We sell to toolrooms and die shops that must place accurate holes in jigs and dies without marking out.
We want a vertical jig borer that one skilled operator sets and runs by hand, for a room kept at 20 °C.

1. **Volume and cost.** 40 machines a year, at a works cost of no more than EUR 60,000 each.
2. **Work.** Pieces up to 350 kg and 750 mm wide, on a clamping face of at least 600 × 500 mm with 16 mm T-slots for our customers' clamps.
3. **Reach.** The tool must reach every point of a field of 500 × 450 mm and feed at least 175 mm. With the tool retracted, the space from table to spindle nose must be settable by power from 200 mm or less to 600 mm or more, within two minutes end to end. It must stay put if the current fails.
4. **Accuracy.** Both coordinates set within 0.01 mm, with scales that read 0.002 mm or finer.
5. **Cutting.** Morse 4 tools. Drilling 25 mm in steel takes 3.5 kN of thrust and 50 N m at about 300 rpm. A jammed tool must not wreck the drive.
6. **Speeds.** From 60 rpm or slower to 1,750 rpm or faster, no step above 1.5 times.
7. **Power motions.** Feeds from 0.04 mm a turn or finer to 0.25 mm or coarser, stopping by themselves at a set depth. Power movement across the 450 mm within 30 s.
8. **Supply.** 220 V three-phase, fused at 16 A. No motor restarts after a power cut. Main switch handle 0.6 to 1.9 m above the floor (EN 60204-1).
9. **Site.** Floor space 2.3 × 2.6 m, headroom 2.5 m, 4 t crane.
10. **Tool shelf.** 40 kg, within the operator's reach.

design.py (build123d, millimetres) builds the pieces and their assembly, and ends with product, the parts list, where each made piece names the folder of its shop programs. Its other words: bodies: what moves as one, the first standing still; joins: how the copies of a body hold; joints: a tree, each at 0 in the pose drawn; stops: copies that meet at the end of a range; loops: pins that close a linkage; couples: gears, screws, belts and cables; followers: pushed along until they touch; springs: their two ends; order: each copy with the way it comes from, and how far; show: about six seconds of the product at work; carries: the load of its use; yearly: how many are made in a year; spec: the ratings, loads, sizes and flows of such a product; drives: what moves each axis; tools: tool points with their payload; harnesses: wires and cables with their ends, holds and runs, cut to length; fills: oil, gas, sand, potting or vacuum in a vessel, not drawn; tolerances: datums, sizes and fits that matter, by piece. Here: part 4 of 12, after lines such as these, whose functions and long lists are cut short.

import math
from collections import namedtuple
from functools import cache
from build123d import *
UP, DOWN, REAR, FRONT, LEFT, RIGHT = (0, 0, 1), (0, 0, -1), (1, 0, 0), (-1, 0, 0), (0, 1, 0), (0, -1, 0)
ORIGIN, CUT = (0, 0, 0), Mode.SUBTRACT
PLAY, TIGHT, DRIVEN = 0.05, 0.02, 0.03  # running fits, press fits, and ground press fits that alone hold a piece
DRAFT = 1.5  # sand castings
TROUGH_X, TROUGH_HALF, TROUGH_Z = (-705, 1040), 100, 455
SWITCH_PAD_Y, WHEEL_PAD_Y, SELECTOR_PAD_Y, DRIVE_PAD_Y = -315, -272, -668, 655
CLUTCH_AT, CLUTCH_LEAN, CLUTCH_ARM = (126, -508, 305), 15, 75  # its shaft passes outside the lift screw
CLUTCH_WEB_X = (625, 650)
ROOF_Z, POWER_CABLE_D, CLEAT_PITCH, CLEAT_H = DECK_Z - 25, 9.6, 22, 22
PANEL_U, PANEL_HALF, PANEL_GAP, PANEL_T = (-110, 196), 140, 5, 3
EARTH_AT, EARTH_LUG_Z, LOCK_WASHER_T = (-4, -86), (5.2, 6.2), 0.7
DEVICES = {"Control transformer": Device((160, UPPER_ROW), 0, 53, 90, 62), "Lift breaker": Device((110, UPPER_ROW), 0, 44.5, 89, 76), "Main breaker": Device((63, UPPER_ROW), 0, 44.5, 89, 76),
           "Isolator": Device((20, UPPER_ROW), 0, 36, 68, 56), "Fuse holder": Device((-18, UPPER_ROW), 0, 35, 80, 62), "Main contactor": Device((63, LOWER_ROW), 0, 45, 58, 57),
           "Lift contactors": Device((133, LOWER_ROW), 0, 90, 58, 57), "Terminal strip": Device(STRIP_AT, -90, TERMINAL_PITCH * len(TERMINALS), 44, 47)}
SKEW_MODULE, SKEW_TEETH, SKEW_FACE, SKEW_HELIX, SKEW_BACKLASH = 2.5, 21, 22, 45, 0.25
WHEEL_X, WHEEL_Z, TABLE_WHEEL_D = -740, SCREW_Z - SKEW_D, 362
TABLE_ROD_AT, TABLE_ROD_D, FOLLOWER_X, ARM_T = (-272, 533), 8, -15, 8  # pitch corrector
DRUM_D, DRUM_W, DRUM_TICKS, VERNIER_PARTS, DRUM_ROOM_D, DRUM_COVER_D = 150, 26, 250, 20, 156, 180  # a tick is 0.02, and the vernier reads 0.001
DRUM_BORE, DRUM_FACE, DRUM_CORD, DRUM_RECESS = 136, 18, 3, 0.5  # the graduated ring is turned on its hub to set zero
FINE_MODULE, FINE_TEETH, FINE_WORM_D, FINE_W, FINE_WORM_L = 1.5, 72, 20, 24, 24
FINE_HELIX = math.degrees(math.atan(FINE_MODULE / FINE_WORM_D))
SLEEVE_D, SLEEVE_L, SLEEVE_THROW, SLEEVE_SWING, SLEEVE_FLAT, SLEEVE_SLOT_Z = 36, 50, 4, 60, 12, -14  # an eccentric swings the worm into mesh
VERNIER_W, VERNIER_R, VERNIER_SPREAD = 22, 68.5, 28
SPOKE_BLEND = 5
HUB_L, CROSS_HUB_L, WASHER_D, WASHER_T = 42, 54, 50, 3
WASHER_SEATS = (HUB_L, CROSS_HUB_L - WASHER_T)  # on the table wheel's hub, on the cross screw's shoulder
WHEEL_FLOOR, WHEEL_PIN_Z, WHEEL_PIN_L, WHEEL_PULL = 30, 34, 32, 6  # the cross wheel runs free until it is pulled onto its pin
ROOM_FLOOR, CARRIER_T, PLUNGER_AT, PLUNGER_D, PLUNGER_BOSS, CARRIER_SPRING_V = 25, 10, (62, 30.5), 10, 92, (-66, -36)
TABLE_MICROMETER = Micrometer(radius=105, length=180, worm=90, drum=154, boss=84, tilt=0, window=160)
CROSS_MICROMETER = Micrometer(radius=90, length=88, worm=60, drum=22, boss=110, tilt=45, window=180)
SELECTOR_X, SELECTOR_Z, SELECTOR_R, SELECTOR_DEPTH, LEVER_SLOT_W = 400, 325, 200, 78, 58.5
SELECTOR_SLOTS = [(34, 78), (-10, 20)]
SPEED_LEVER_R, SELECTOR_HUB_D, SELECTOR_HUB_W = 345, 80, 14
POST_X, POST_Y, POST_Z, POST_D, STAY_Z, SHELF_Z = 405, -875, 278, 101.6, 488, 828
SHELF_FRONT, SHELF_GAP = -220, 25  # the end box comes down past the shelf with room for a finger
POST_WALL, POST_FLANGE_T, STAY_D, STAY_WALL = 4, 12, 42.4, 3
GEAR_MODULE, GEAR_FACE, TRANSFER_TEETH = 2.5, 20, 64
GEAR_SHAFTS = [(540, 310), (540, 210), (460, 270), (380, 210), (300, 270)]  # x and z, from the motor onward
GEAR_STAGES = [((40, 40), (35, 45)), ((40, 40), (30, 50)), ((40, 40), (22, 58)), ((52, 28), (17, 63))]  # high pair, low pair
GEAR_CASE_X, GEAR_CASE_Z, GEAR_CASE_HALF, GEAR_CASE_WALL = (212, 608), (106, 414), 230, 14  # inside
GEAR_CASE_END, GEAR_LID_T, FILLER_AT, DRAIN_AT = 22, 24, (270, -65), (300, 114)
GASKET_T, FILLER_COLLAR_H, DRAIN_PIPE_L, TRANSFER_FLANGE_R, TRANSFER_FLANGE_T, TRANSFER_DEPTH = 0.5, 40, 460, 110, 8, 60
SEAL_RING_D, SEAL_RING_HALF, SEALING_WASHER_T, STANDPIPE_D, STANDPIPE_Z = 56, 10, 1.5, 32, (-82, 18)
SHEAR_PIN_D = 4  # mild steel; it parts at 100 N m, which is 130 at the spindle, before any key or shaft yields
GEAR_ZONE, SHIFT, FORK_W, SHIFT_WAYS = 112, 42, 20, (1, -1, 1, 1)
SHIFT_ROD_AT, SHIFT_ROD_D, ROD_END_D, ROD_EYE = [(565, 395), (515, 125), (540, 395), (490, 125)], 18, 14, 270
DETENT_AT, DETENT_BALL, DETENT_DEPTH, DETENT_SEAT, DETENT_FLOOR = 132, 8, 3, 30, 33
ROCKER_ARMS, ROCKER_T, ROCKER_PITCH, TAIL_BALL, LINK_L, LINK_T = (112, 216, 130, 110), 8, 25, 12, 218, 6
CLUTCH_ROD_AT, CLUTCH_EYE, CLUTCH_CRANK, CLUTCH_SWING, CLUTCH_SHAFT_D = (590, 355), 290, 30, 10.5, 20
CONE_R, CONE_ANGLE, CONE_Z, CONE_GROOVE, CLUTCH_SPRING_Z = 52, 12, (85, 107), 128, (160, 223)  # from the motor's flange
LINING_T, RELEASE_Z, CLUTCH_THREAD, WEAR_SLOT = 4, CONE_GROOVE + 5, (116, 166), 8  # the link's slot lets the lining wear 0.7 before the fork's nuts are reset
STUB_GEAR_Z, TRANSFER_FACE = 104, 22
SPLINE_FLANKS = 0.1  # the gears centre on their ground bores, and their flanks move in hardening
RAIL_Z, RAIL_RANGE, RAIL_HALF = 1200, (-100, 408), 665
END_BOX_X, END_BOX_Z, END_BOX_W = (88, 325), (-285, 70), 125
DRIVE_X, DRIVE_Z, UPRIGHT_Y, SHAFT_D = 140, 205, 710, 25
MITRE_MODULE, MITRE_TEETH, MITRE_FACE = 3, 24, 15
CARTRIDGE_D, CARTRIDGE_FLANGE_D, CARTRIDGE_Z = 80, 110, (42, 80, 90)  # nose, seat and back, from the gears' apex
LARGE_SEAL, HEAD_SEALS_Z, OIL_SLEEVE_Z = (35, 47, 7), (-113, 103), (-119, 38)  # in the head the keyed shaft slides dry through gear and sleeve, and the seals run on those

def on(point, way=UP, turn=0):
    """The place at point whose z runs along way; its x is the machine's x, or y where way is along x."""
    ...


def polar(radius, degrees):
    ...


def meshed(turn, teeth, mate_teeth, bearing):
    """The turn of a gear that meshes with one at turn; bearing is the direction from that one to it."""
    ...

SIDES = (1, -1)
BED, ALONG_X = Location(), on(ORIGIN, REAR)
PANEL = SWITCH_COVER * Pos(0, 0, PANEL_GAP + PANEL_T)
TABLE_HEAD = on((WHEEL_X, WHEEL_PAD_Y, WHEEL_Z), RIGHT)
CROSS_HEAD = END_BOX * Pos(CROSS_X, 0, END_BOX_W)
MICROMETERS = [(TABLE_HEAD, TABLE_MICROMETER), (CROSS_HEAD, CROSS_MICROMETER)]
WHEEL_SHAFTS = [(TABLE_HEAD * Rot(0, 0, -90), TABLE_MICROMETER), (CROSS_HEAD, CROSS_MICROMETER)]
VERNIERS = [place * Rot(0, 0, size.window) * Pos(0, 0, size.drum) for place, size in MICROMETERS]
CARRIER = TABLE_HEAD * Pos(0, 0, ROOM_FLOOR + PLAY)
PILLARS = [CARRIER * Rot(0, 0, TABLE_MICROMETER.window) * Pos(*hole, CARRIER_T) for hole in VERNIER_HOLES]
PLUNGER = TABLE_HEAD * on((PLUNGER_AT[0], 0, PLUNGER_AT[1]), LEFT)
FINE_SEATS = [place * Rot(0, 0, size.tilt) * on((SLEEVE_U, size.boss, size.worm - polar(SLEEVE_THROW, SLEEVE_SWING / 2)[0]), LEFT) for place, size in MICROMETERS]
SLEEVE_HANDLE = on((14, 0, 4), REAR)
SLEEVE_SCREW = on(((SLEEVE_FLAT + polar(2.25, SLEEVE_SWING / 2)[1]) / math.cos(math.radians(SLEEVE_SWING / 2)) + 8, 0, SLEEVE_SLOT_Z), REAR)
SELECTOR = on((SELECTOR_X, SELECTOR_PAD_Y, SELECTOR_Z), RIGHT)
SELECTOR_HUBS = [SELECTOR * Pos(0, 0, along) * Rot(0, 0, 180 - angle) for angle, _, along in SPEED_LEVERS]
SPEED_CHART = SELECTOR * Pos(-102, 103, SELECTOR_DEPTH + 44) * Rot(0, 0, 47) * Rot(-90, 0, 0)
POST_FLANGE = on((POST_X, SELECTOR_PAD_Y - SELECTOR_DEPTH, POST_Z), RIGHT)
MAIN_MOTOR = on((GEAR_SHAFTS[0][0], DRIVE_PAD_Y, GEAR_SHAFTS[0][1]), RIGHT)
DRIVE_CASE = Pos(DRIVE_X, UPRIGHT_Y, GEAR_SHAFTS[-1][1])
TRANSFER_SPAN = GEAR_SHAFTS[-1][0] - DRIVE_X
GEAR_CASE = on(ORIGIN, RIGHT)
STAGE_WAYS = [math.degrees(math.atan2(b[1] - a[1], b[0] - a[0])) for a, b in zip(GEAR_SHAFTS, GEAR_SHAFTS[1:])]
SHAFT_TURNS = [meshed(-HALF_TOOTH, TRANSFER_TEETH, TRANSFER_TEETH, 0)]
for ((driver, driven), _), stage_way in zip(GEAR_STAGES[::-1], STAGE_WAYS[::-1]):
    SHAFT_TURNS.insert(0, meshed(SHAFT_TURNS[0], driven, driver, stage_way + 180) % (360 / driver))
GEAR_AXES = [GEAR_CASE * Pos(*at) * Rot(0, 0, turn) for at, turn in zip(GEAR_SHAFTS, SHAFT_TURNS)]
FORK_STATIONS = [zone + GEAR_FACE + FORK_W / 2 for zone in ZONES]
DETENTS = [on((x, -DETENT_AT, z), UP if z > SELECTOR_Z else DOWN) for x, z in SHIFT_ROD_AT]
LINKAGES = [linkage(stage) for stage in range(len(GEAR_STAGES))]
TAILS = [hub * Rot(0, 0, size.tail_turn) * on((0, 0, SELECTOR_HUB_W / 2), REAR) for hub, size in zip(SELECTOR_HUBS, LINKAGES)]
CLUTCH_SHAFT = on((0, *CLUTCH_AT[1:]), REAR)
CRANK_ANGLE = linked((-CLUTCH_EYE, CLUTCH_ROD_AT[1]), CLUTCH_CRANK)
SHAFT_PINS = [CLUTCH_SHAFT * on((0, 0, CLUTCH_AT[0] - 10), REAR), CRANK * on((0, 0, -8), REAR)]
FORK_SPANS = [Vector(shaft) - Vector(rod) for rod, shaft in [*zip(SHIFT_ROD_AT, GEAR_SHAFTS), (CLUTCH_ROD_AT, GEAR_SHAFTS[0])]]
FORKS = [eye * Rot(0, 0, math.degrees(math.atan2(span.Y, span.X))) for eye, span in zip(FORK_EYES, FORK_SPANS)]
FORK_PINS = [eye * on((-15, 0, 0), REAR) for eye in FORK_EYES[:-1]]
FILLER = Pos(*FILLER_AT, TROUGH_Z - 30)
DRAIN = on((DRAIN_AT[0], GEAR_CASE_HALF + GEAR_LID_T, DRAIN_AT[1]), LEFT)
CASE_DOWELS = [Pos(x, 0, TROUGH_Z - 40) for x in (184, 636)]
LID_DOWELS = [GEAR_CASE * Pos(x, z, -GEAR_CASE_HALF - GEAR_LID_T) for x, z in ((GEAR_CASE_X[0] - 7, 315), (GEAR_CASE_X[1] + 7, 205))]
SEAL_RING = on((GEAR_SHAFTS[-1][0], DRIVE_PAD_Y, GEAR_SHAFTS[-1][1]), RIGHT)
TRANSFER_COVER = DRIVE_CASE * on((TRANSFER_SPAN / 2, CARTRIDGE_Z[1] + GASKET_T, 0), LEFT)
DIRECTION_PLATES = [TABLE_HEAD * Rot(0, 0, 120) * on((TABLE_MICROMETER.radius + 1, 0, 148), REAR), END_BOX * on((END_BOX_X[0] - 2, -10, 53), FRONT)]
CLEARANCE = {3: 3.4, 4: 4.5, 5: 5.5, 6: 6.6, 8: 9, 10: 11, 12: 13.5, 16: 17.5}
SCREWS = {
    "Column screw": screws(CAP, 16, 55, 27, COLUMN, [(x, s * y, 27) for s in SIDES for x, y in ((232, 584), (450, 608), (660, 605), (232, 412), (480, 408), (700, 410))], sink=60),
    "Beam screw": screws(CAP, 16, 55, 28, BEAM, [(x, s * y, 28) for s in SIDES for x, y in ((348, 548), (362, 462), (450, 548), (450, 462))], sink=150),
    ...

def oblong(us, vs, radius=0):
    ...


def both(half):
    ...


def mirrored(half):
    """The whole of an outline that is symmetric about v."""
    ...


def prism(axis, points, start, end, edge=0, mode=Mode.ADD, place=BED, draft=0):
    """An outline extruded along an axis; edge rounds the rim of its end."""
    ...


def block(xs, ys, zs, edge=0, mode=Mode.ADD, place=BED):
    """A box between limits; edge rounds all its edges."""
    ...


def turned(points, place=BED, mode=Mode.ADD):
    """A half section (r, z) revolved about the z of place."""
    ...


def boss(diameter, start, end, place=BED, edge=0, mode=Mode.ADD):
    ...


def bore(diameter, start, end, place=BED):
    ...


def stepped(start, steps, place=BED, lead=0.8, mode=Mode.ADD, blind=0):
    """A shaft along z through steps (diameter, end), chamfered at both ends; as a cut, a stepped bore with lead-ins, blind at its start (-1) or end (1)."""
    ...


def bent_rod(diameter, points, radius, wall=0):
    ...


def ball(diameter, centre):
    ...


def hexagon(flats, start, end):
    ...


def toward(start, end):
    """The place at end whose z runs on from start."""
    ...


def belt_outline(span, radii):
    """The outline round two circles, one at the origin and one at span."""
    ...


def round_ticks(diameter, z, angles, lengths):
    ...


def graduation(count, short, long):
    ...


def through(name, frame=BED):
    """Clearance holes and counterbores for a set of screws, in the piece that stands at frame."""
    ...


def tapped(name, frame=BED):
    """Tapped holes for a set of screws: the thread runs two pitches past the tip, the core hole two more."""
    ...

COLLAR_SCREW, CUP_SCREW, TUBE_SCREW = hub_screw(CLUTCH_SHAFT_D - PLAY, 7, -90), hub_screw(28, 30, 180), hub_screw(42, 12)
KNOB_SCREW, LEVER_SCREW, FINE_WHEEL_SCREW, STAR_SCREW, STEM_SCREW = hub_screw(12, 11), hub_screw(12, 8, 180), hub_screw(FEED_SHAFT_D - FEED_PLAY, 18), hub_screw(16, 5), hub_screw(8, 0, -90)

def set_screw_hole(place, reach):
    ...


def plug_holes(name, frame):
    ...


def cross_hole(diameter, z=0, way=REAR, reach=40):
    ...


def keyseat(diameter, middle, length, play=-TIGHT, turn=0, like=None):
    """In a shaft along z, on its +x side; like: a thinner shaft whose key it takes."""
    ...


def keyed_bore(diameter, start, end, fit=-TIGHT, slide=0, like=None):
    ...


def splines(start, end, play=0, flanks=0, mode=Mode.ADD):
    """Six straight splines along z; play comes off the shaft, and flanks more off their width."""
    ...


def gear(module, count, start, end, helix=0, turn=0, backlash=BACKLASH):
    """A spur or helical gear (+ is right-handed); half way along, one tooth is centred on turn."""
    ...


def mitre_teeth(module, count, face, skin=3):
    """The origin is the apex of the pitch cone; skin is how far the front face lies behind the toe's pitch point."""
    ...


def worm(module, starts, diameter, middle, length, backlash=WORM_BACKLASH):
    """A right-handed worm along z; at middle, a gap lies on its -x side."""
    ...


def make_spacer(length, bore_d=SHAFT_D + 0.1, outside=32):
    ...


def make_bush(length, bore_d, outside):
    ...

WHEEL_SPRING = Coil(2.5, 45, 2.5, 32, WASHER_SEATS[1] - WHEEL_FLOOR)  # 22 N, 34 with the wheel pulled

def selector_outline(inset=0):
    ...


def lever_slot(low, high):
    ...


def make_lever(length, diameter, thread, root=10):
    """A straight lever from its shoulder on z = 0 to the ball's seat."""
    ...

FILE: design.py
def make_panel():
    with BuildPart() as panel:
        prism("z", [(PANEL_U[0], -PANEL_HALF, 4), (PANEL_U[1], -PANEL_HALF, 46), (PANEL_U[1], PANEL_HALF, 46), (PANEL_U[0], PANEL_HALF, 4)], -PANEL_T, 0)
        for place in SCREWS["Switch cover screw"].places:
            u, v, _ = (PANEL.inverse() * place).position
            prism("z", oblong((u - 16, u + 16), sorted((v - math.copysign(16, v), 2 * v)), 16), -PANEL_T, 0, mode=CUT)
        bore(6, -PANEL_T, 0, Pos(*EARTH_AT))
        through("Panel screw", PANEL)
        tapped("DIN rail screw", PANEL)
    return panel.part


def make_din_rail(length):
    with BuildPart() as rail:  # EN 60715, 35 x 7.5
        prism("x", mirrored([(13.5, 0), (13.5, 6.5), (17.5, 6.5), (17.5, 7.5), (12.5, 7.5), (12.5, 1)]), *both(length / 2))
        for s in SIDES:
            bore(4.5, 0, 1, Pos(s * (length / 2 - 12), 0))
    return rail.part


def make_device(name):
    """Its foot snaps over the rail's flanges."""
    _, _, width, height, depth = DEVICES[name]
    nose = min(22.5, height / 2 - 6)
    with BuildPart() as device:
        prism("x", mirrored([(17.5, 7.5), (17.5, 6.5), (17, 6.5), (18, 4), (height / 2, 4), (height / 2, depth - 8), (nose, depth - 8), (nose, depth)]), *both(width / 2))
        if name == "Isolator":
            stepped(depth, [(8, 84), (34, 92)], Pos(0, 7))
            block(both(4), (-10, 24), (91, 100), edge=2)
    return device.part


def make_cleat(*cables):
    with BuildPart() as cleat:
        prism("x", mirrored([(20, 0), (20, CLEAT_H, 6)]), *both(8))
        bore(6.6, 0, CLEAT_H)
        for s, cable in zip(SIDES, cables):
            bore(cable, -8, 8, on((0, s * CLEAT_PITCH / 2, CLEAT_H - 8), REAR))
    return cleat.part


def make_gland(d, cable):
    with BuildPart() as gland:
        stepped(-10, [(d, 1)])
        hexagon(round(1.2 * d), 0, 12)
        boss(d + 2, 12, d + 5, edge=4)
        bore(cable, -10, d + 5)
    return gland.part


# ---------------------------------------------------------------- micrometer heads and handwheels

def drum_window(size):
    return oblong(both(29), (size.drum - 16, size.drum + 21), 5)


def micrometer_room(k, floor):
    """The drum's room, its window and the seat of the fine-setting worm."""
    frame, size = MICROMETERS[k]
    seat = frame.inverse() * FINE_SEATS[k]
    bore(DRUM_ROOM_D, floor, size.length)
    prism("x", drum_window(size), 60, size.radius + 10, mode=CUT, place=Rot(0, 0, size.window))
    stepped(-size.boss - 20, [(SLEEVE_D, 0)], seat, mode=CUT, blind=-1)
    bore(6, -12, 16, seat * SLEEVE_SCREW)
    tapped("Drum cover screw", frame)


def direction_pad(k, frame):
    prism("z", oblong(both(36), both(17), 6), -10, 0, place=frame.inverse() * DIRECTION_PLATES[k])


HOUSING_NOSE, SPIGOT_END, HOUSING_SPIGOT = WHEEL_PAD_Y + 16, WHEEL_PAD_Y + 40, 84 - PLAY
SKEW_SPACER_L = HOUSING_NOSE - WHEEL_PAD_Y - SKEW_FACE / 2
DRUM_SPACER_L = CROSS_MICROMETER.length - CROSS_MICROMETER.worm - FINE_W / 2


@cache
def table_housing_casting():
    size, seat = TABLE_MICROMETER, TABLE_HEAD.inverse() * FINE_SEATS[0]
    with BuildPart() as housing:
        boss(2 * size.radius, 0, size.length, edge=14)
        stepped(HOUSING_NOSE, [(72, SPIGOT_END), (HOUSING_SPIGOT, 2)])
        boss(76, -size.boss - 10, 0, seat, edge=4)
        bore(100, 0, 50, seat * Pos(0, -SLEEVE_THROW))
        block((-128, -80), (22, 56), (12, 52), edge=5)  # lug of the drum's lamp
        boss(20, 50, 66, Pos(-112, 39), edge=2)
        boss(PLUNGER_D + 8, 70, PLUNGER_BOSS, TABLE_HEAD.inverse() * PLUNGER)
        direction_pad(0, TABLE_HEAD)
    return housing.part


def make_table_housing():
    with BuildPart() as housing:
        add(table_housing_casting())
        micrometer_room(0, ROOM_FLOOR)
        stepped(HOUSING_NOSE, [(52, HOUSING_NOSE + 15), (45, ROOM_FLOOR)], mode=CUT, blind=1)
        bore(PLUNGER_D, CARRIER_SPRING_V[0], 100, TABLE_HEAD.inverse() * PLUNGER)
        through("Table housing screw", TABLE_HEAD)
        tapped("Direction plate screw", TABLE_HEAD)
    return housing.part


CROSS_SEAT = CROSS_HEAD.inverse() * FINE_SEATS[1]


@cache
def cross_housing_casting():
    size, parting = CROSS_MICROMETER, CROSS_SEAT.position.Z
    with BuildPart() as housing:
        turned([(0, 0), (size.radius - 1, 0), (size.radius + 0.5, parting), (size.radius - 0.3, size.length), (0, size.length)])
        turned([(0, -size.boss - 36), (26, -size.boss - 28, 10), (26, 0, 2), (0, 0)], CROSS_SEAT * Rot(0, 0, 90))
        prism("z", oblong((70, size.radius + 5), both(38), 4), parting, 0, place=Rot(0, 0, size.window), draft=2)
    return housing.part


def make_cross_housing():
    with BuildPart() as housing:
        add(cross_housing_casting())
        micrometer_room(1, 0)
        tapped("Cross housing screw", CROSS_HEAD)
    return housing.part


def make_drum_cover():
    with BuildPart() as cover:
        turned([(23, 0), (23, -3), (DRUM_ROOM_D / 2 - PLAY, -3), (DRUM_ROOM_D / 2 - PLAY, 0), (DRUM_COVER_D / 2, 0), (DRUM_COVER_D / 2, 11, 3), (66, 11), (64, 15, 2), (46, 15), (44, 19, 2),
                (27, 19), (26, 18), (26, 0)])
        through("Drum cover screw", TABLE_HEAD * Pos(0, 0, TABLE_MICROMETER.length))
    return cover.part


DRUM_SCALE = ([360 * k / DRUM_TICKS for k in range(DRUM_TICKS)], graduation(DRUM_TICKS, 6, 12))
VERNIER_SCALE = ([(1 - 1 / VERNIER_PARTS) * 360 / DRUM_TICKS * (k - VERNIER_PARTS / 2) for k in range(VERNIER_PARTS + 1)], [8] * (VERNIER_PARTS + 1))
DRUM_GROOVE_R = DRUM_BORE / 2 + DRUM_RECESS - 0.9 * DRUM_CORD


def make_micrometer_drum():
    with BuildPart() as drum:
        boss(DRUM_D, 0, DRUM_FACE)
        stepped(0, [(DRUM_BORE, DRUM_FACE / 2 - 1.5), (DRUM_BORE + 2 * DRUM_RECESS, DRUM_FACE / 2 + 1.5), (DRUM_BORE, DRUM_FACE)], mode=CUT)
        round_ticks(DRUM_D, 0, *DRUM_SCALE)
    return drum.part


def make_drum_hub():
    seat, shoulder = (DRUM_BORE - PLAY) / 2, DRUM_FACE + PLAY
    with BuildPart() as hub:
        turned([(0, 0), (seat, 0), (seat, shoulder), (DRUM_D / 2, shoulder), (DRUM_D / 2, 20), (DRUM_D / 2 - 1, 21), (16.5, 21), (16.5, DRUM_W), (0, DRUM_W)])
        turned(oblong((DRUM_GROOVE_R, DRUM_D / 2), (DRUM_FACE / 2 - 2, DRUM_FACE / 2 + 2)), mode=CUT)
        keyed_bore(SHAFT_D, 0, DRUM_W)
    return hub.part


def make_friction_ring():
    with BuildPart() as ring:
        with Locations((0, 0, DRUM_FACE / 2)):
            Torus(DRUM_GROOVE_R + DRUM_CORD / 2, DRUM_CORD / 2)
    return ring.part


def make_vernier():
    with BuildPart() as vernier:
        turned(oblong((2 * VERNIER_R - DRUM_D / 2, DRUM_D / 2), (-VERNIER_W, -0.5)), Rot(0, 0, 180))
        prism("z", [(0, 0), polar(120, -VERNIER_SPREAD - 7), polar(120, VERNIER_SPREAD + 7)], -VERNIER_W, 0, mode=Mode.INTERSECT)
        round_ticks(DRUM_D, -8, *VERNIER_SCALE)
        through("Vernier screw", VERNIERS[0])
    return vernier.part


def make_vernier_carrier():
    """It swings on a bush round the shaft; its nose lies between the plunger and the spring."""
    nose, low = PLUNGER_AT[0] + 5, CARRIER_SPRING_V[1]
    horns = [(*polar(radius, TABLE_MICROMETER.window + angle), corner) for radius, angle, corner in ((77, -38, 5), (77, -13, 20), (77, 13, 20), (77, 38, 5))]
    with BuildPart() as carrier:
        prism("z", [(nose, low, 1), (nose, 0, 1), (38, 0, 5), (26, 34, 20), *horns, (-20, low, 20)], 0, CARRIER_T)
        bore(50, 0, CARRIER_T)
        for place in PILLARS:
            bore(6, -CARRIER_T, 0, CARRIER.inverse() * place)
    return carrier.part


def make_carrier_bush():
    with BuildPart() as bush:
        stepped(-16, [(45 + 2 * TIGHT, 0), (50 - PLAY, CARRIER_T + 3 * PLAY), (58, CARRIER_T + 3)], lead=0.6)
        bore(36, -16, CARRIER_T + 3)
    return bush.part


PILLAR_L = TABLE_MICROMETER.drum - VERNIER_W - ROOM_FLOOR - PLAY - CARRIER_T


def make_vernier_pillar():
    with BuildPart() as pillar:
        stepped(-9, [(6, -2), (4.6, 0), (12, PILLAR_L)], lead=0.6)
        cross_hole(4, PILLAR_L - 25)  # for a tommy bar
        tapped("Vernier screw", PILLARS[0])
    return pillar.part


def make_plunger():
    r, length = (PLUNGER_D - PLAY) / 2, TABLE_ROD_AT[1] - 3 - WHEEL_Z
    with BuildPart() as plunger:
        turned([(0, 0), (r, 0, 4), (r, length, 4), (0, length)])
    return plunger.part


def make_fine_wheel():
    with BuildPart() as wheel:
        gear(FINE_MODULE, FINE_TEETH, *both(FINE_W / 4), helix=FINE_HELIX)
        boss(44, *both(FINE_W / 2))
        keyed_bore(SHAFT_D, *both(FINE_W / 2))
    return wheel.part


def make_fine_worm(reach):
    """From the top of the housing's boss down to the worm, reach below it."""
    with BuildPart() as shaft:
        worm(FINE_MODULE, 1, FINE_WORM_D, -reach, FINE_WORM_L)
        stepped(-reach - 14, [(15, -SLEEVE_L - 4), (20, -SLEEVE_L - 0.1), (14 - PLAY, 8.1), (12 + TIGHT, 26.1)])
    return shaft.part


def make_fine_sleeve():
    """A set screw's tip in the slot keeps it in and ends its swing."""
    with BuildPart() as sleeve:
        stepped(-SLEEVE_L, [(SLEEVE_D - PLAY, 0), (60, 8)])
        bore(14, -SLEEVE_L, 8, Pos(0, -SLEEVE_THROW))
        block((SLEEVE_FLAT, SLEEVE_D), both(SLEEVE_D), (SLEEVE_SLOT_Z - 3.1, SLEEVE_SLOT_Z + 3.1), mode=CUT)
        bore(5, 0, 20, SLEEVE_HANDLE)
    return sleeve.part


def make_fluted_knob():
    with BuildPart() as knob:
        turned([(6, 0), (36, 0), (44, 8), (44, 24.5, 3), (38.5, 24.5), (37.5, 26), (35, 26), (34, 18, 2), (6, 18)])
        with PolarLocations(50, 8):
            Cylinder(10, 60, mode=CUT)
        set_screw_hole(KNOB_SCREW, 32)
    return knob.part


Handwheel = namedtuple("Handwheel", "diameter rim rim_z web_z spokes first hub")
TABLE_WHEEL, CROSS_WHEEL = Handwheel(TABLE_WHEEL_D, 32, 52, 25, 5, 4, HUB_L), Handwheel(268, 25, 14, 14, 3, 62, CROSS_HUB_L)


def spoke_sections(size):
    """Radius, height and half width."""
    return [(20, size.web_z, 0.66 * size.rim), (0.3 * size.diameter, size.web_z, 0.52 * size.rim), ((size.diameter - size.rim) / 2, size.rim_z, 0.45 * size.rim)]


def handwheel_casting(size):
    with BuildPart() as wheel:
        turned([(0, 0), (16, 0), (16.5, 5), (32, 5, 2), (33, size.web_z), (30, size.hub, 3), (0, size.hub)])
        with Locations((0, 0, size.rim_z)):
            Torus((size.diameter - size.rim) / 2, size.rim / 2)
        with BuildPart(mode=Mode.PRIVATE) as spoke:
            for x, z, width in spoke_sections(size):
                with BuildSketch(Plane.YZ.offset(x)):
                    with Locations((0, z)):
                        Ellipse(width, 0.28 * size.rim)
            loft()
        for k in range(size.spokes):
            add(Rot(0, 0, size.first + 360 * k / size.spokes) * spoke.part)
        spokes, rounds = (wheel.faces().filter_by(GeomType.BSPLINE, reverse=others).edges() for others in (False, True))
        roots = [edge for edge in spokes if any(map(edge.is_same, rounds))]
        dished = size.rim_z > size.web_z  # a flat wheel's hub has no room for a blend
        fillet([edge for edge in roots if dished or edge.center().length > size.diameter / 4], SPOKE_BLEND)
    return wheel.part


def make_table_handwheel():
    with BuildPart() as wheel:
        add(handwheel_casting(TABLE_WHEEL))
        keyed_bore(SHAFT_D, 0, HUB_L, fit=0.02)
    return wheel.part


WHEEL_NOTCH, WHEEL_NOTCH_Z = oblong(both(WHEEL_PIN_L / 2 + 3.2), both(3.2), 3.2), WHEEL_PIN_Z - 3 - WHEEL_PULL


def make_cross_handwheel():
    """A spring keeps its notches off the screw's pin, so that the power traverse can't drive it."""
    with BuildPart() as wheel:
        add(handwheel_casting(CROSS_WHEEL))
        stepped(0, [(SHAFT_D, WHEEL_FLOOR), (WHEEL_SPRING.outer + 1, WHEEL_FLOOR + 12), (WASHER_D + 1, CROSS_HUB_L)], lead=0.5, mode=CUT)
        for turn in (0, 90):
            prism("z", WHEEL_NOTCH, WHEEL_NOTCH_Z, WHEEL_FLOOR, mode=CUT, place=Rot(0, 0, turn))
        cross_hole(7, WHEEL_PIN_Z)  # to drive the pin, and to oil the bore
    return wheel.part


def wheel_end(size, seat=0):
    """Where the handwheel's hub begins on its shaft, and the middles of the keys for worm wheel, drum and handwheel."""
    hub = seat + size.length + 15
    return hub, [seat + size.worm, seat + size.drum + DRUM_W / 2, hub + HUB_L / 2]


HANDWHEELS = [place * Pos(0, 0, wheel_end(size)[0]) for place, size in WHEEL_SHAFTS]
WHEEL_WASHERS = [place * Pos(0, 0, z) for place, z in zip(HANDWHEELS, WASHER_SEATS)]


def make_table_wheel_shaft():
    hub, keys = wheel_end(TABLE_MICROMETER)
    with BuildPart() as shaft:
        stepped(WHEEL_PAD_Y - 21, [(SHAFT_D, WHEEL_PAD_Y + 31), (32, TABLE_MICROMETER.worm - FINE_W / 2), (SHAFT_D, hub + HUB_L - 4), (16, hub + HUB_L + WASHER_T + 16)])
        for middle in (WHEEL_PAD_Y, *keys):
            keyseat(SHAFT_D, middle, 20)
    return shaft.part


# ---------------------------------------------------------------- speed selector and shelf

@cache
def selector_casting():
    with BuildPart() as room:
        prism("z", selector_outline(10), 0, SELECTOR_DEPTH - 18)
        boss(56, 0, SELECTOR_DEPTH - 13)
        for place in SCREWS["Selector screw"].places:
            bore(32, -22, 68, SELECTOR.inverse() * place)
    with BuildPart() as drum:
        prism("z", selector_outline(), 0, SELECTOR_DEPTH, edge=11)
        desk = SELECTOR.inverse() * SPEED_CHART
        prism("x", [(46, 0), (-44, 0), (-44, -8), (46, -28)], *both(84), place=desk)
        prism("z", oblong(both(84), both(44), 5), -2, 4, place=desk)
        prism("z", oblong(both(78), both(38), 3), 0, 5, mode=CUT, place=desk)
        add(room.part, mode=CUT)
    return drum.part


def make_selector_drum():
    with BuildPart() as drum:
        add(selector_casting())
        for slot in SELECTOR_SLOTS:
            prism("z", lever_slot(*slot), 0, LEVER_SLOT_W, mode=CUT)
        through("Selector screw", SELECTOR)
        tapped("Post screw", SELECTOR)
        tapped("Speed chart screw", SELECTOR)
    return drum.part


def make_chart(length, width, name, frame):
    with BuildPart() as chart:
        prism("z", oblong(both(length / 2), both(width / 2), 5), 0, 2)
        through(name, frame)
    return chart.part


def make_speed_chart():
    return make_chart(155, 75, "Speed chart screw", SPEED_CHART)


def make_selector_stud():
    with BuildPart() as stud:
        stepped(-30, [(20 + 2 * TIGHT, 0), (25 - PLAY, 58.1), (40, 62)], lead=0.5)
    return stud.part


def make_selector_washer():
    return make_spacer(2 - PLAY, outside=40)


HUB_SOCKET = 22  # levers and tails end at this radius


HUB_STAGES = {"Selector hub AC": (0, 2), "Selector hub BD": (1, 3)}


def make_selector_hub(name):
    """With a seat for the tail of each of two stages."""
    with BuildPart() as hub:
        stepped(0, [(SELECTOR_HUB_D, SELECTOR_HUB_W - PLAY)], lead=0.5)
        stepped(0, [(25, SELECTOR_HUB_W - PLAY)], lead=0.5, mode=CUT)
        block((SELECTOR_HUB_D / 2 - 2, SELECTOR_HUB_D), both(20), (0, SELECTOR_HUB_W), mode=CUT)
        turned([(0, HUB_SOCKET - 5), (4.25, HUB_SOCKET - 5), (4.25, HUB_SOCKET - 2), (5, HUB_SOCKET - 2), (5, 50), (0, 50)], on((0, 0, SELECTOR_HUB_W / 2), REAR), CUT)
        for stage in HUB_STAGES[name]:
            bore(10, HUB_SOCKET, SELECTOR_HUB_D, SELECTOR_HUBS[stage].inverse() * TAILS[stage])
    return hub.part


def make_selector_tail(stage):
    centre = LINKAGES[stage].tail
    with BuildPart() as tail:
        turned([(0, HUB_SOCKET), (4.5, HUB_SOCKET), (5 + TIGHT, HUB_SOCKET + 1), (5 + TIGHT, centre - 48), (3.5, centre - 38), (3.5, centre), (0, centre)])
        ball(TAIL_BALL, (0, 0, centre))
        block(both(5), both(5), (centre + 5, centre + 7), mode=CUT)
    return tail.part


def make_rocker(stage):
    size, arm, slot = LINKAGES[stage], ROCKER_ARMS[stage], TAIL_BALL / 2 + 0.1
    near, far = size.slot_span
    with BuildPart() as rocker:
        prism("z", [(0, -20), (far + 1.5, -14, 1), (far + 1.5, 14, 1), (0, 20)], *both(ROCKER_T / 2), place=Rot(0, 0, size.slot))
        prism("z", belt_outline((arm, 0), (23, 11)), *both(ROCKER_T / 2), place=Rot(0, 0, size.arm))
        prism("z", oblong((near - slot - 2, far + 20), both(slot), slot), *both(ROCKER_T), mode=CUT, place=Rot(0, 0, size.slot))
        bore(25, *both(ROCKER_T))
        bore(6, *both(ROCKER_T), Pos(*polar(arm, size.arm)))
    return rocker.part


def make_rocker_bush():
    return make_bush(ROCKER_PITCH - 2 * PLAY, CLUTCH_SHAFT_D, 25)


def make_shift_link():
    with BuildPart() as link:
        prism("z", oblong((-10, LINK_L + 10), both(10), 10), 0, LINK_T)
        for x in (0, LINK_L):
            bore(8, 0, LINK_T, Pos(x, 0))
    return link.part


def make_clutch_shaft():
    with BuildPart() as shaft:
        stepped(CLUTCH_AT[0] - 24, [(CLUTCH_SHAFT_D - PLAY, CLUTCH_WEB_X[1] + 17)], lead=1.5)
        for place in SHAFT_PINS:
            bore(6, -12, 12, CLUTCH_SHAFT.inverse() * place)
    return shaft.part


def make_clutch_crank():
    with BuildPart() as crank:
        prism("z", belt_outline(polar(CLUTCH_CRANK, CRANK_ANGLE), (18, 10)), -16, 0)
        bore(CLUTCH_SHAFT_D, -16, 0)
        bore(6, -16, 0, Pos(*polar(CLUTCH_CRANK, CRANK_ANGLE)))
        cross_hole(6, -8)
    return crank.part


def make_set_collar():
    with BuildPart() as collar:
        stepped(0, [(36, 14)])
        stepped(0, [(CLUTCH_SHAFT_D, 14)], lead=0.5, mode=CUT)
        set_screw_hole(COLLAR_SCREW, 3)
    return collar.part


SPEED_LEVER_L, SPEED_LEVER_D, CRANK_RADIUS = SPEED_LEVER_R - SELECTOR_HUB_D / 2 - 12, 12, 60
CRANK_PATH = [ORIGIN, (0, 0, SPEED_LEVER_L - 80), (0, 34, SPEED_LEVER_L - 8)]
SPEED_LEVER_SEATS = [hub * on((SELECTOR_HUB_D / 2 - 2, 0, SELECTOR_HUB_W / 2), REAR) for hub in SELECTOR_HUBS]


def make_cranked_lever():
    with BuildPart() as lever:
        bent_rod(SPEED_LEVER_D, CRANK_PATH, CRANK_RADIUS)
        stepped(HUB_SOCKET + 2 - SELECTOR_HUB_D / 2, [(10, 1)])
        stepped(-1, [(8, 12)], toward(*CRANK_PATH[1:]))
    return lever.part


def make_speed_lever():
    return make_lever(SPEED_LEVER_L, SPEED_LEVER_D, 10, 16)


POST_REACH = SELECTOR_PAD_Y - SELECTOR_DEPTH - POST_Y
SHELF_EDGE = -RAIL_HALF - END_BOX_W - SHELF_GAP - POST_Y


def make_post_flange():
    with BuildPart() as flange:
        prism("z", mirrored([(76, -52, 8), (76, 50, 30), (26, 100, 30), (26, STAY_Z - POST_Z + 24, 22)]), 0, POST_FLANGE_T)
        through("Post screw", POST_FLANGE)
    return flange.part


def make_mitred_tube(length):
    """From the middle of its mitre up to its square end; the short side is +y."""
    with BuildPart() as tube:
        turned(oblong((POST_D / 2 - POST_WALL, POST_D / 2), (-POST_D, length)))
        split(bisect_by=Plane(ORIGIN, z_dir=(0, -1, 1)))
    return tube.part


def make_post_stay():
    with BuildPart() as stay:
        turned(oblong((STAY_D / 2 - STAY_WALL, STAY_D / 2), (0, POST_REACH - POST_FLANGE_T)))
        bore(POST_D, -50, 50, on(ORIGIN, LEFT))
    return stay.part


def make_shelf():
    with BuildPart() as shelf:
        prism("z", oblong((SHELF_FRONT, 225), (-460, SHELF_EDGE - 5), 4), 0, 5)
    return shelf.part


def make_shelf_plate():
    with BuildPart() as plate:
        prism("z", oblong((SHELF_FRONT, 40), (-240, SHELF_EDGE), 4), 0, 6)
    return plate.part


# ---------------------------------------------------------------- main drive

def make_main_motor():
    with BuildPart() as motor:  # IEC 100 B5
        turned([(0, 4), (90 - PLAY, 4), (90 - PLAY, 0), (125, 0), (125, -14), (80, -14), (88, -60), (88, -235), (97, -235), (97, -320, 25), (0, -320)])
        for k in range(20):
            block((85, 97), both(2), (-230, -62), place=Rot(0, 0, 18 * k))
        prism("y", oblong(both(58), (-180, -64), 10), 80, 160, edge=6)
        bore(30, -200, 4)
        through("Main motor screw", MAIN_MOTOR)
    return motor.part


def make_motor_shaft(diameter, length, journal, key):
    with BuildPart() as shaft:
        stepped(-199.9, [(journal - PLAY, 0), (diameter, length)])
        keyseat(diameter, length - key / 2 - 4, key)
    return shaft.part


STUB_END, COUPLING_HALF, PILOT_Z = GEAR_CASE_HALF + 55, 29, 64


def make_coupling():
    with BuildPart() as coupling:
        stepped(-COUPLING_HALF, [(40, COUPLING_HALF)])
        keyed_bore(20, *both(COUPLING_HALF))
    return coupling.part


def cone_point(z, under=0):
    return CONE_R - under + (z - CONE_Z[0]) * math.tan(math.radians(CONE_ANGLE)), z

def make_clutch_cup():
    floor, mouth = PILOT_Z + 14, CONE_Z[1] + 1
    with BuildPart() as cup:
        turned([(0, 6), (24, 6, 1), (24, PILOT_Z - 12), (36, PILOT_Z + 2), (64, PILOT_Z + 2, 3), (64, mouth, 1), cone_point(mouth), cone_point(floor), (23.5, floor), (23.5, PILOT_Z),
                (20, PILOT_Z), (20, 60), (0, 60)])
        keyed_bore(28, 6, 60)
        set_screw_hole(CUP_SCREW, 4)
    return cup.part


def make_clutch_cone():
    end = CLUTCH_SPRING_Z[0]
    with BuildPart() as cone:
        turned([(0, CONE_Z[0]), *(cone_point(z, LINING_T) for z in CONE_Z), (0, CONE_Z[1])])
        stepped(CONE_Z[0], [(47, RELEASE_Z), (40, RELEASE_Z + 13), (37.7, RELEASE_Z + 16), (40, end)])
        keyed_bore(SHAFT_D, CONE_Z[0], end, fit=0, slide=PLAY)
    return cone.part


def make_clutch_lining():
    with BuildPart() as lining:
        turned([*map(cone_point, CONE_Z), *(cone_point(z, LINING_T - TIGHT) for z in CONE_Z[::-1])])
    return lining.part


CONE_KEY_Z = 128


def make_input_shaft():
    end = DRIVE_PAD_Y - STUB_END
    with BuildPart() as shaft:
        stepped(PILOT_Z - 1, [(20, PILOT_Z + 14), (SHAFT_D - PLAY, CLUTCH_SPRING_Z[1] + 2 - PLAY), (30, end - COUPLING_HALF), (20, end)])
        keyseat(SHAFT_D, CONE_KEY_Z, 40)
        keyseat(20, end - 15, 25)
    return shaft.part


TRANSFER_AT, OUTPUT_BEARING = -UPRIGHT_Y - STUB_GEAR_Z - TRANSFER_FACE, -UPRIGHT_Y - CARTRIDGE_Z[1]
SHEAR_PIN_Z, SHEAR_HUB_D = TRANSFER_FACE + 11, 40
SHEAR_PIN = GEAR_AXES[-1] * on((0, 0, TRANSFER_AT + SHEAR_PIN_Z), LEFT)


def make_output_shaft():
    with BuildPart() as shaft:
        stepped(TRANSFER_AT - 3.5, [(SHAFT_D, TRANSFER_AT - 1.3), (23.9, TRANSFER_AT), (SHAFT_D, OUTPUT_BEARING + 15), (30, OUTPUT_BEARING + 17), (LARGE_SEAL[0], -STUB_END - COUPLING_HALF), (20, -STUB_END)])
        cross_hole(SHEAR_PIN_D, TRANSFER_AT + SHEAR_PIN_Z, LEFT)
        keyseat(20, -STUB_END - 15, 25)
    return shaft.part


def gear_case_outline(wall):
    return oblong((GEAR_CASE_X[0] - wall, GEAR_CASE_X[1] + wall), (GEAR_CASE_Z[0] - wall, min(GEAR_CASE_Z[1] + wall, TROUGH_Z - 30)), 16 + wall)


@cache
def gear_case_casting():
    half = GEAR_CASE_HALF
    with BuildPart() as case:
        prism("z", gear_case_outline(GEAR_CASE_WALL), GASKET_T - half, half + GEAR_CASE_END)
        block((172, 648), (TROUGH_Z - 50, TROUGH_Z - 30), both(95))
        prism("z", gear_case_outline(0), -half, half, mode=CUT)
    return case.part


def rod_seat(diameter, seal, wall, place):
    """A bore through a wall that starts at place, with a seal's recess outside."""
    turned([(0, 0), (diameter / 2, 0), (diameter / 2, wall - seal[2]), (seal[1] / 2, wall - seal[2]), (seal[1] / 2, wall), (0, wall)], place, CUT)


ROD_SEAL, SHAFT_SEAL, NOSE_SEAL = (ROD_END_D, 22, 5), (20, 35, 7), (SHAFT_D, 35, 7)
CASE_WALLS = [(Pos(0, 0, GEAR_CASE_HALF), GEAR_CASE_END), (on((0, 0, -GEAR_CASE_HALF), DOWN), GEAR_LID_T)]


def rod_seats(inside, wall):
    for at in SHIFT_ROD_AT:
        rod_seat(ROD_END_D, ROD_SEAL, wall, Pos(*at) * inside)
    rod_seat(20, SHAFT_SEAL, wall, Pos(*CLUTCH_ROD_AT) * inside)


CASE_DOWEL_SLOT = oblong(both(6), both(4), 3.5)  # the second dowel only keeps the case from turning


def make_gear_case():
    half = GEAR_CASE_HALF
    with BuildPart() as case:
        add(gear_case_casting())
        for at in GEAR_SHAFTS:
            bore(47, half, half + 14, Pos(*at))
            bore(40, half, half + 16, Pos(*at))
        rod_seats(*CASE_WALLS[0])
        for place, d in [(detent * Pos(0, 0, DETENT_SEAT), 14) for detent in DETENTS] + [(FILLER, 20)]:
            turned([(0, -14), (d / 2, -14), (d / 2, 0), (d / 2 + 4, 0), (d / 2 + 4, 4), (0, 4)], GEAR_CASE.inverse() * place, CUT)
        through("Gear case screw", GEAR_CASE)
        for place in LID_DOWELS:
            bore(8, 0, 43, GEAR_CASE.inverse() * place)
        bore(8, -10, 10, GEAR_CASE.inverse() * CASE_DOWELS[0])
        prism("z", CASE_DOWEL_SLOT, -1, 10, mode=CUT, place=GEAR_CASE.inverse() * CASE_DOWELS[1])
        for name in LID_SCREWS:
            tapped(name, GEAR_CASE)
    return case.part


LID_SCREWS = ("Gear case lid screw", "Lid top screw")


def lid_holes(dowel):
    for place in LID_DOWELS:
        bore(dowel, 0, 40, GEAR_CASE.inverse() * place)
    for name in LID_SCREWS:
        through(name, GEAR_CASE)


def make_lid_gasket():
    faces = -GEAR_CASE_HALF, GASKET_T - GEAR_CASE_HALF
    with BuildPart() as gasket:
        prism("z", gear_case_outline(GEAR_CASE_WALL + 3), *faces)
        prism("z", gear_case_outline(0), *faces, mode=CUT)
        lid_holes(8.5)
    return gasket.part


def gear_lid_casting():
    with BuildPart() as lid:
        prism("z", gear_case_outline(GEAR_CASE_WALL + 3), -GEAR_CASE_HALF, -GEAR_CASE_HALF - GEAR_LID_T)
    return lid.part


def make_gear_case_lid():
    inside, wall = CASE_WALLS[1]
    with BuildPart() as lid:
        add(gear_lid_casting())
        for at in GEAR_SHAFTS:
            stepped(0, [(47, 14), (40, wall - SHAFT_SEAL[2])], Pos(*at) * inside, mode=CUT, blind=1)
        for at in GEAR_SHAFTS[::4]:
            bore(SHAFT_SEAL[1], 0, wall, Pos(*at) * inside)
        rod_seats(inside, wall)
        bore(16, -wall, 0, GEAR_CASE.inverse() * DRAIN)
        lid_holes(8)
    return lid.part


def make_drain_plug():
    with BuildPart() as plug:
        stepped(-10, [(16, 0), (21, 3)], lead=0.6)
        hexagon(17, 3, 9)
    return plug.part


def make_oil_plug():
    with BuildPart() as plug:
        stepped(-8, [(10, 0), (14, 3)], lead=0.5)
        with BuildSketch(Plane.XY.offset(3)):
            RegularPolygon(2.5, 6, major_radius=False)
        extrude(amount=-5, mode=CUT)
    return plug.part


def make_drain_pipe():
    """It leads the gearbox's oil out through the bed's far wing."""
    with BuildPart() as pipe:
        stepped(-14, [(16, -3), (13.7, 0), (22, DRAIN_PIPE_L)], lead=0.6)
        stepped(-14, [(10, DRAIN_PIPE_L - 18), (14.5, DRAIN_PIPE_L - 13), (16, DRAIN_PIPE_L)], lead=0.5, mode=CUT, blind=-1)
    return pipe.part


def make_filler_plug():
    """It carries the dipstick, and the case breathes through it."""
    with BuildPart() as plug:
        stepped(-11, [(20, -3), (17.6, 0), (26, FILLER_COLLAR_H + 46)], lead=1)
        bore(5, -11, 1)
        bore(4, -11, FILLER_COLLAR_H + 38, Pos(5.5, 0))
        cross_hole(6, FILLER_COLLAR_H + 38)
    return plug.part


def make_dipstick():
    with BuildPart() as stick:
        stepped(-292, [(6, -11), (5 + TIGHT, -3)], lead=0.4)
    return stick.part


def make_detent_housing():
    """The origin is on the shift rod's axis."""
    with BuildPart() as housing:
        stepped(SHIFT_ROD_D / 2 + 0.5, [(12, 18), (14, DETENT_SEAT - 3), (11.8, DETENT_SEAT + 1)], lead=0.5)
        hexagon(17, DETENT_SEAT, DETENT_SEAT + 6)
        bore(DETENT_BALL + 0.1, 0, DETENT_FLOOR)
    return housing.part


def make_gear_shaft(stub):
    half = GEAR_CASE_HALF
    with BuildPart() as shaft:
        stepped(-STUB_END if stub else -half - 15, [(20, half + 15)])
        splines(-half, half, PLAY, SPLINE_FLANKS)
        if stub:
            keyseat(20, 16 - STUB_END, 25)
    return shaft.part


def make_cluster(stage):
    (high, _), (low, _) = GEAR_STAGES[stage]
    with BuildPart() as cluster:
        gear(GEAR_MODULE, high, 0, GEAR_FACE)
        boss(35, GEAR_FACE, GEAR_FACE + FORK_W)
        gear(GEAR_MODULE, low, GEAR_FACE + FORK_W, 2 * GEAR_FACE + FORK_W)
        splines(0, 2 * GEAR_FACE + FORK_W, mode=CUT)
    return cluster.part


def make_fixed_gear(count, hub_z, turn=0):
    with BuildPart() as wheel:
        gear(GEAR_MODULE, count, 0, GEAR_FACE, turn=turn)
        boss(44, hub_z - 6, hub_z + 6)
        splines(-12, GEAR_FACE + 12, mode=CUT)
        bore(6, 10, 23, on((0, 0, hub_z), REAR))
    return wheel.part


def make_high_gear(stage):
    return make_fixed_gear(GEAR_STAGES[stage][0][1], GEAR_FACE + 6)


def make_low_gear(stage):
    driver, driven = GEAR_STAGES[stage][1]
    return make_fixed_gear(driven, -6, SHIFT_WAYS[stage] * (meshed(SHAFT_TURNS[stage], driver, driven, STAGE_WAYS[stage]) - SHAFT_TURNS[stage + 1]))


def make_set_screw(d, length):
    with BuildPart() as screw:
        stepped(-length, [(d, 0)], lead=d / 8)
        with BuildSketch():
            RegularPolygon(d / 4, 6, major_radius=False)
        extrude(amount=-d / 2, mode=CUT)
    return screw.part


def rod_eye(z):
    """Two flats on the end of a rod, and the thread of the link's pivot."""
    for s in SIDES:
        block((s * ROCKER_T / 2, s * 20), both(20), (z - 13, z + 10), mode=CUT)
    cross_hole(6, z)


def make_shift_rod():
    """It has a pin hole for the fork of each stage."""
    half, r = GEAR_CASE_HALF, SHIFT_ROD_D / 2
    with BuildPart() as rod:
        stepped(-half - SHIFT - GEAR_LID_T - 2, [(ROD_END_D - PLAY, -half), (SHIFT_ROD_D - TIGHT, half - SHIFT), (ROD_END_D - PLAY, ROD_EYE + 9)])
        for z in (DETENT_AT, DETENT_AT - SHIFT):
            turned([(r - DETENT_DEPTH, z), (r, z - DETENT_DEPTH), (r, z + DETENT_DEPTH)], mode=CUT)
        for station in FORK_STATIONS:
            cross_hole(5, station)
        rod_eye(ROD_EYE)
    return rod.part


def make_clutch_rod():
    start, end = (z - DRIVE_PAD_Y for z in CLUTCH_THREAD)
    with BuildPart() as rod:
        stepped(start, [(16, end), (13.7, end + 3), (20 - PLAY, CLUTCH_EYE + 9)], lead=1.5)
        rod_eye(CLUTCH_EYE)
    return rod.part


def make_fork(*stages):
    """From its rod to the neck of a sliding wheel; it serves two stages."""
    (near, far), eye, mouth, half = sorted(FORK_SPANS[k].length for k in stages), SHIFT_ROD_D / 2 + 6, 18, FORK_W / 2 - 0.1
    side = [(-eye, eye, eye), (near - 48, eye, 20), (near - 24, mouth + 8, 12), (far + 6, mouth + 8, 3)]
    with BuildPart() as fork:
        prism("z", [*side, *((u, -v, r) for u, v, r in side[::-1])], -half, half)
        prism("z", oblong((near - mouth, far + 40), both(mouth), mouth), -half, half, mode=CUT)
        stepped(-half, [(SHIFT_ROD_D, half)], lead=0.5, mode=CUT)
        for k in stages:
            bore(5, -30, 60, FORKS[k].inverse() * FORK_PINS[k])
    return fork.part


def make_clutch_fork():
    """It carries the release bearing, and is set along its rod by two nuts."""
    reach, half = FORK_SPANS[-1].length, FORK_W / 2
    with BuildPart() as fork:
        prism("z", belt_outline((reach, 0), (16, 42)), -half, half)
        stepped(-half, [(61, half - 15), (68, half)], Pos(reach, 0), mode=CUT, blind=-1)
        bore(CLEARANCE[16], -half, half)
    return fork.part


def make_keyed_gear(count):
    with BuildPart() as wheel:
        gear(GEAR_MODULE, count, 0, TRANSFER_FACE)
        keyed_bore(SHAFT_D, 0, TRANSFER_FACE)
    return wheel.part


def make_output_gear():
    """Only the shear pin drives it."""
    end = OUTPUT_BEARING - TRANSFER_AT
    with BuildPart() as wheel:
        gear(GEAR_MODULE, TRANSFER_TEETH, 0, TRANSFER_FACE)
        stepped(1, [(SHEAR_HUB_D, end - 2), (33, end)], lead=0.5)
        stepped(0, [(SHAFT_D + TIGHT, end)], lead=0.5, mode=CUT)
        cross_hole(SHEAR_PIN_D, SHEAR_PIN_Z, LEFT)
    return wheel.part


def make_shear_pin():
    with BuildPart() as pin:
        stepped(-SHEAR_HUB_D / 2, [(SHEAR_PIN_D + TIGHT, SHEAR_HUB_D / 2)], lead=0.4)
    return pin.part


def mitre_room(way, apex=BED):
    """The cored room for a pair of mitre gears: one from above, one from the side."""
    nose = CARTRIDGE_Z[0]
    bore(CARTRIDGE_D + 6, -nose - 4, nose + 2, apex)
    bore(CARTRIDGE_D + 4, 0, nose + 2, apex * on(ORIGIN, way))


def cartridge_seats(way, apex=BED):
    for place in (apex, apex * on(ORIGIN, way)):
        stepped(CARTRIDGE_Z[0], [(CARTRIDGE_D, CARTRIDGE_Z[1])], place, mode=CUT, blind=-1)


@cache
def drive_case_casting():
    seat = CARTRIDGE_Z[1]
    with BuildPart() as case:
        prism("y", [(-62, -75, 45), (TRANSFER_SPAN + 65, -75, 25), (TRANSFER_SPAN + 65, 72, 25), (-62, 72, 12)], DRIVE_PAD_Y - UPRIGHT_Y, seat)
        boss(CARTRIDGE_FLANGE_D - 1, 60, seat)
        prism("y", oblong((-TRANSFER_FLANGE_R, TRANSFER_SPAN + TRANSFER_FLANGE_R), both(TRANSFER_FLANGE_R), TRANSFER_FLANGE_R), seat - 12, seat)
        mitre_room(LEFT)
        bore(45, DRIVE_PAD_Y - UPRIGHT_Y, seat, on((TRANSFER_SPAN, 0, 0), LEFT))
    return case.part


def make_drive_case():
    seat = CARTRIDGE_Z[1]
    with BuildPart() as case:
        add(drive_case_casting())
        cartridge_seats(LEFT)
        stepped(seat - 15, [(52, seat)], on((TRANSFER_SPAN, 0, 0), LEFT), mode=CUT, blind=-1)
        bore(SEAL_RING_D + 2, -SEAL_RING_HALF, 0, DRIVE_CASE.inverse() * SEAL_RING)
        plug_holes("Drive case", DRIVE_CASE)
        through("Drive case screw", DRIVE_CASE)
        for place in SEALING_WASHERS:
            bore(20, 0, SEALING_WASHER_T, DRIVE_CASE.inverse() * place)
        for name in ("Transfer cover screw", "Cartridge screw", "Cartridge cap screw"):
            tapped(name, DRIVE_CASE)
    return case.part


def make_seal_ring():
    """It centres the drive case on the bed's bore, and holds the output shaft's seal."""
    with BuildPart() as ring:
        stepped(-SEAL_RING_HALF, [(SEAL_RING_D + 2 + 3 * TIGHT, -0.5), (SEAL_RING_D - PLAY, SEAL_RING_HALF)])
        stepped(-SEAL_RING_HALF, [(40, SEAL_RING_HALF - LARGE_SEAL[2]), (LARGE_SEAL[1], SEAL_RING_HALF)], mode=CUT)
    return ring.part


SEALING_WASHERS = [place * Pos(0, 0, -SEALING_WASHER_T) for place in SCREWS["Drive case screw"].places]
TRANSFER_FLANGE = oblong(both(TRANSFER_SPAN / 2 + TRANSFER_FLANGE_R), both(TRANSFER_FLANGE_R), TRANSFER_FLANGE_R - 1)
TRANSFER_INSIDE = oblong(both(TRANSFER_SPAN / 2 + 88), both(88), 87)
TRANSFER_OUTLINE = oblong(both(TRANSFER_SPAN / 2 + 95), both(95), 94)


def transfer_room():
    with BuildPart() as room:
        prism("z", TRANSFER_INSIDE, 0, TRANSFER_DEPTH - 8, edge=4, draft=DRAFT)
    return room.part


def transfer_cover_casting():
    with BuildPart() as cover:
        prism("z", TRANSFER_OUTLINE, 0, TRANSFER_DEPTH, edge=8, draft=DRAFT)
        prism("z", TRANSFER_FLANGE, 0, TRANSFER_FLANGE_T, draft=DRAFT)
        add(transfer_room(), mode=CUT)
    return cover.part


def make_transfer_cover():
    with BuildPart() as cover:
        add(transfer_cover_casting())
        plug_holes("Transfer cover", TRANSFER_COVER)
        bore(3, TRANSFER_DEPTH - 8, TRANSFER_DEPTH, Pos(0, -70))  # breather
        through("Transfer cover screw", TRANSFER_COVER)
    return cover.part


def make_transfer_gasket():
    with BuildPart() as gasket:
        prism("z", TRANSFER_FLANGE, -GASKET_T, 0)
        prism("z", TRANSFER_INSIDE, -GASKET_T, 0, mode=CUT)
        through("Transfer cover screw", TRANSFER_COVER)
    return gasket.part


def make_mitre_gear():
    with BuildPart() as wheel:
        front = mitre_teeth(MITRE_MODULE, MITRE_TEETH, MITRE_FACE)
        stepped(MITRE_MODULE * MITRE_TEETH / 2, [(47, CARTRIDGE_Z[0]), (40, CARTRIDGE_Z[2] - 2), (37.7, CARTRIDGE_Z[2] + 1), (40, STUB_GEAR_Z)])
        keyed_bore(SHAFT_D, front, STUB_GEAR_Z, -TIGHT)
        bore(PEG_D, 0, 21, on((0, 0, MITRE_KEY_Z), REAR))
    return wheel.part
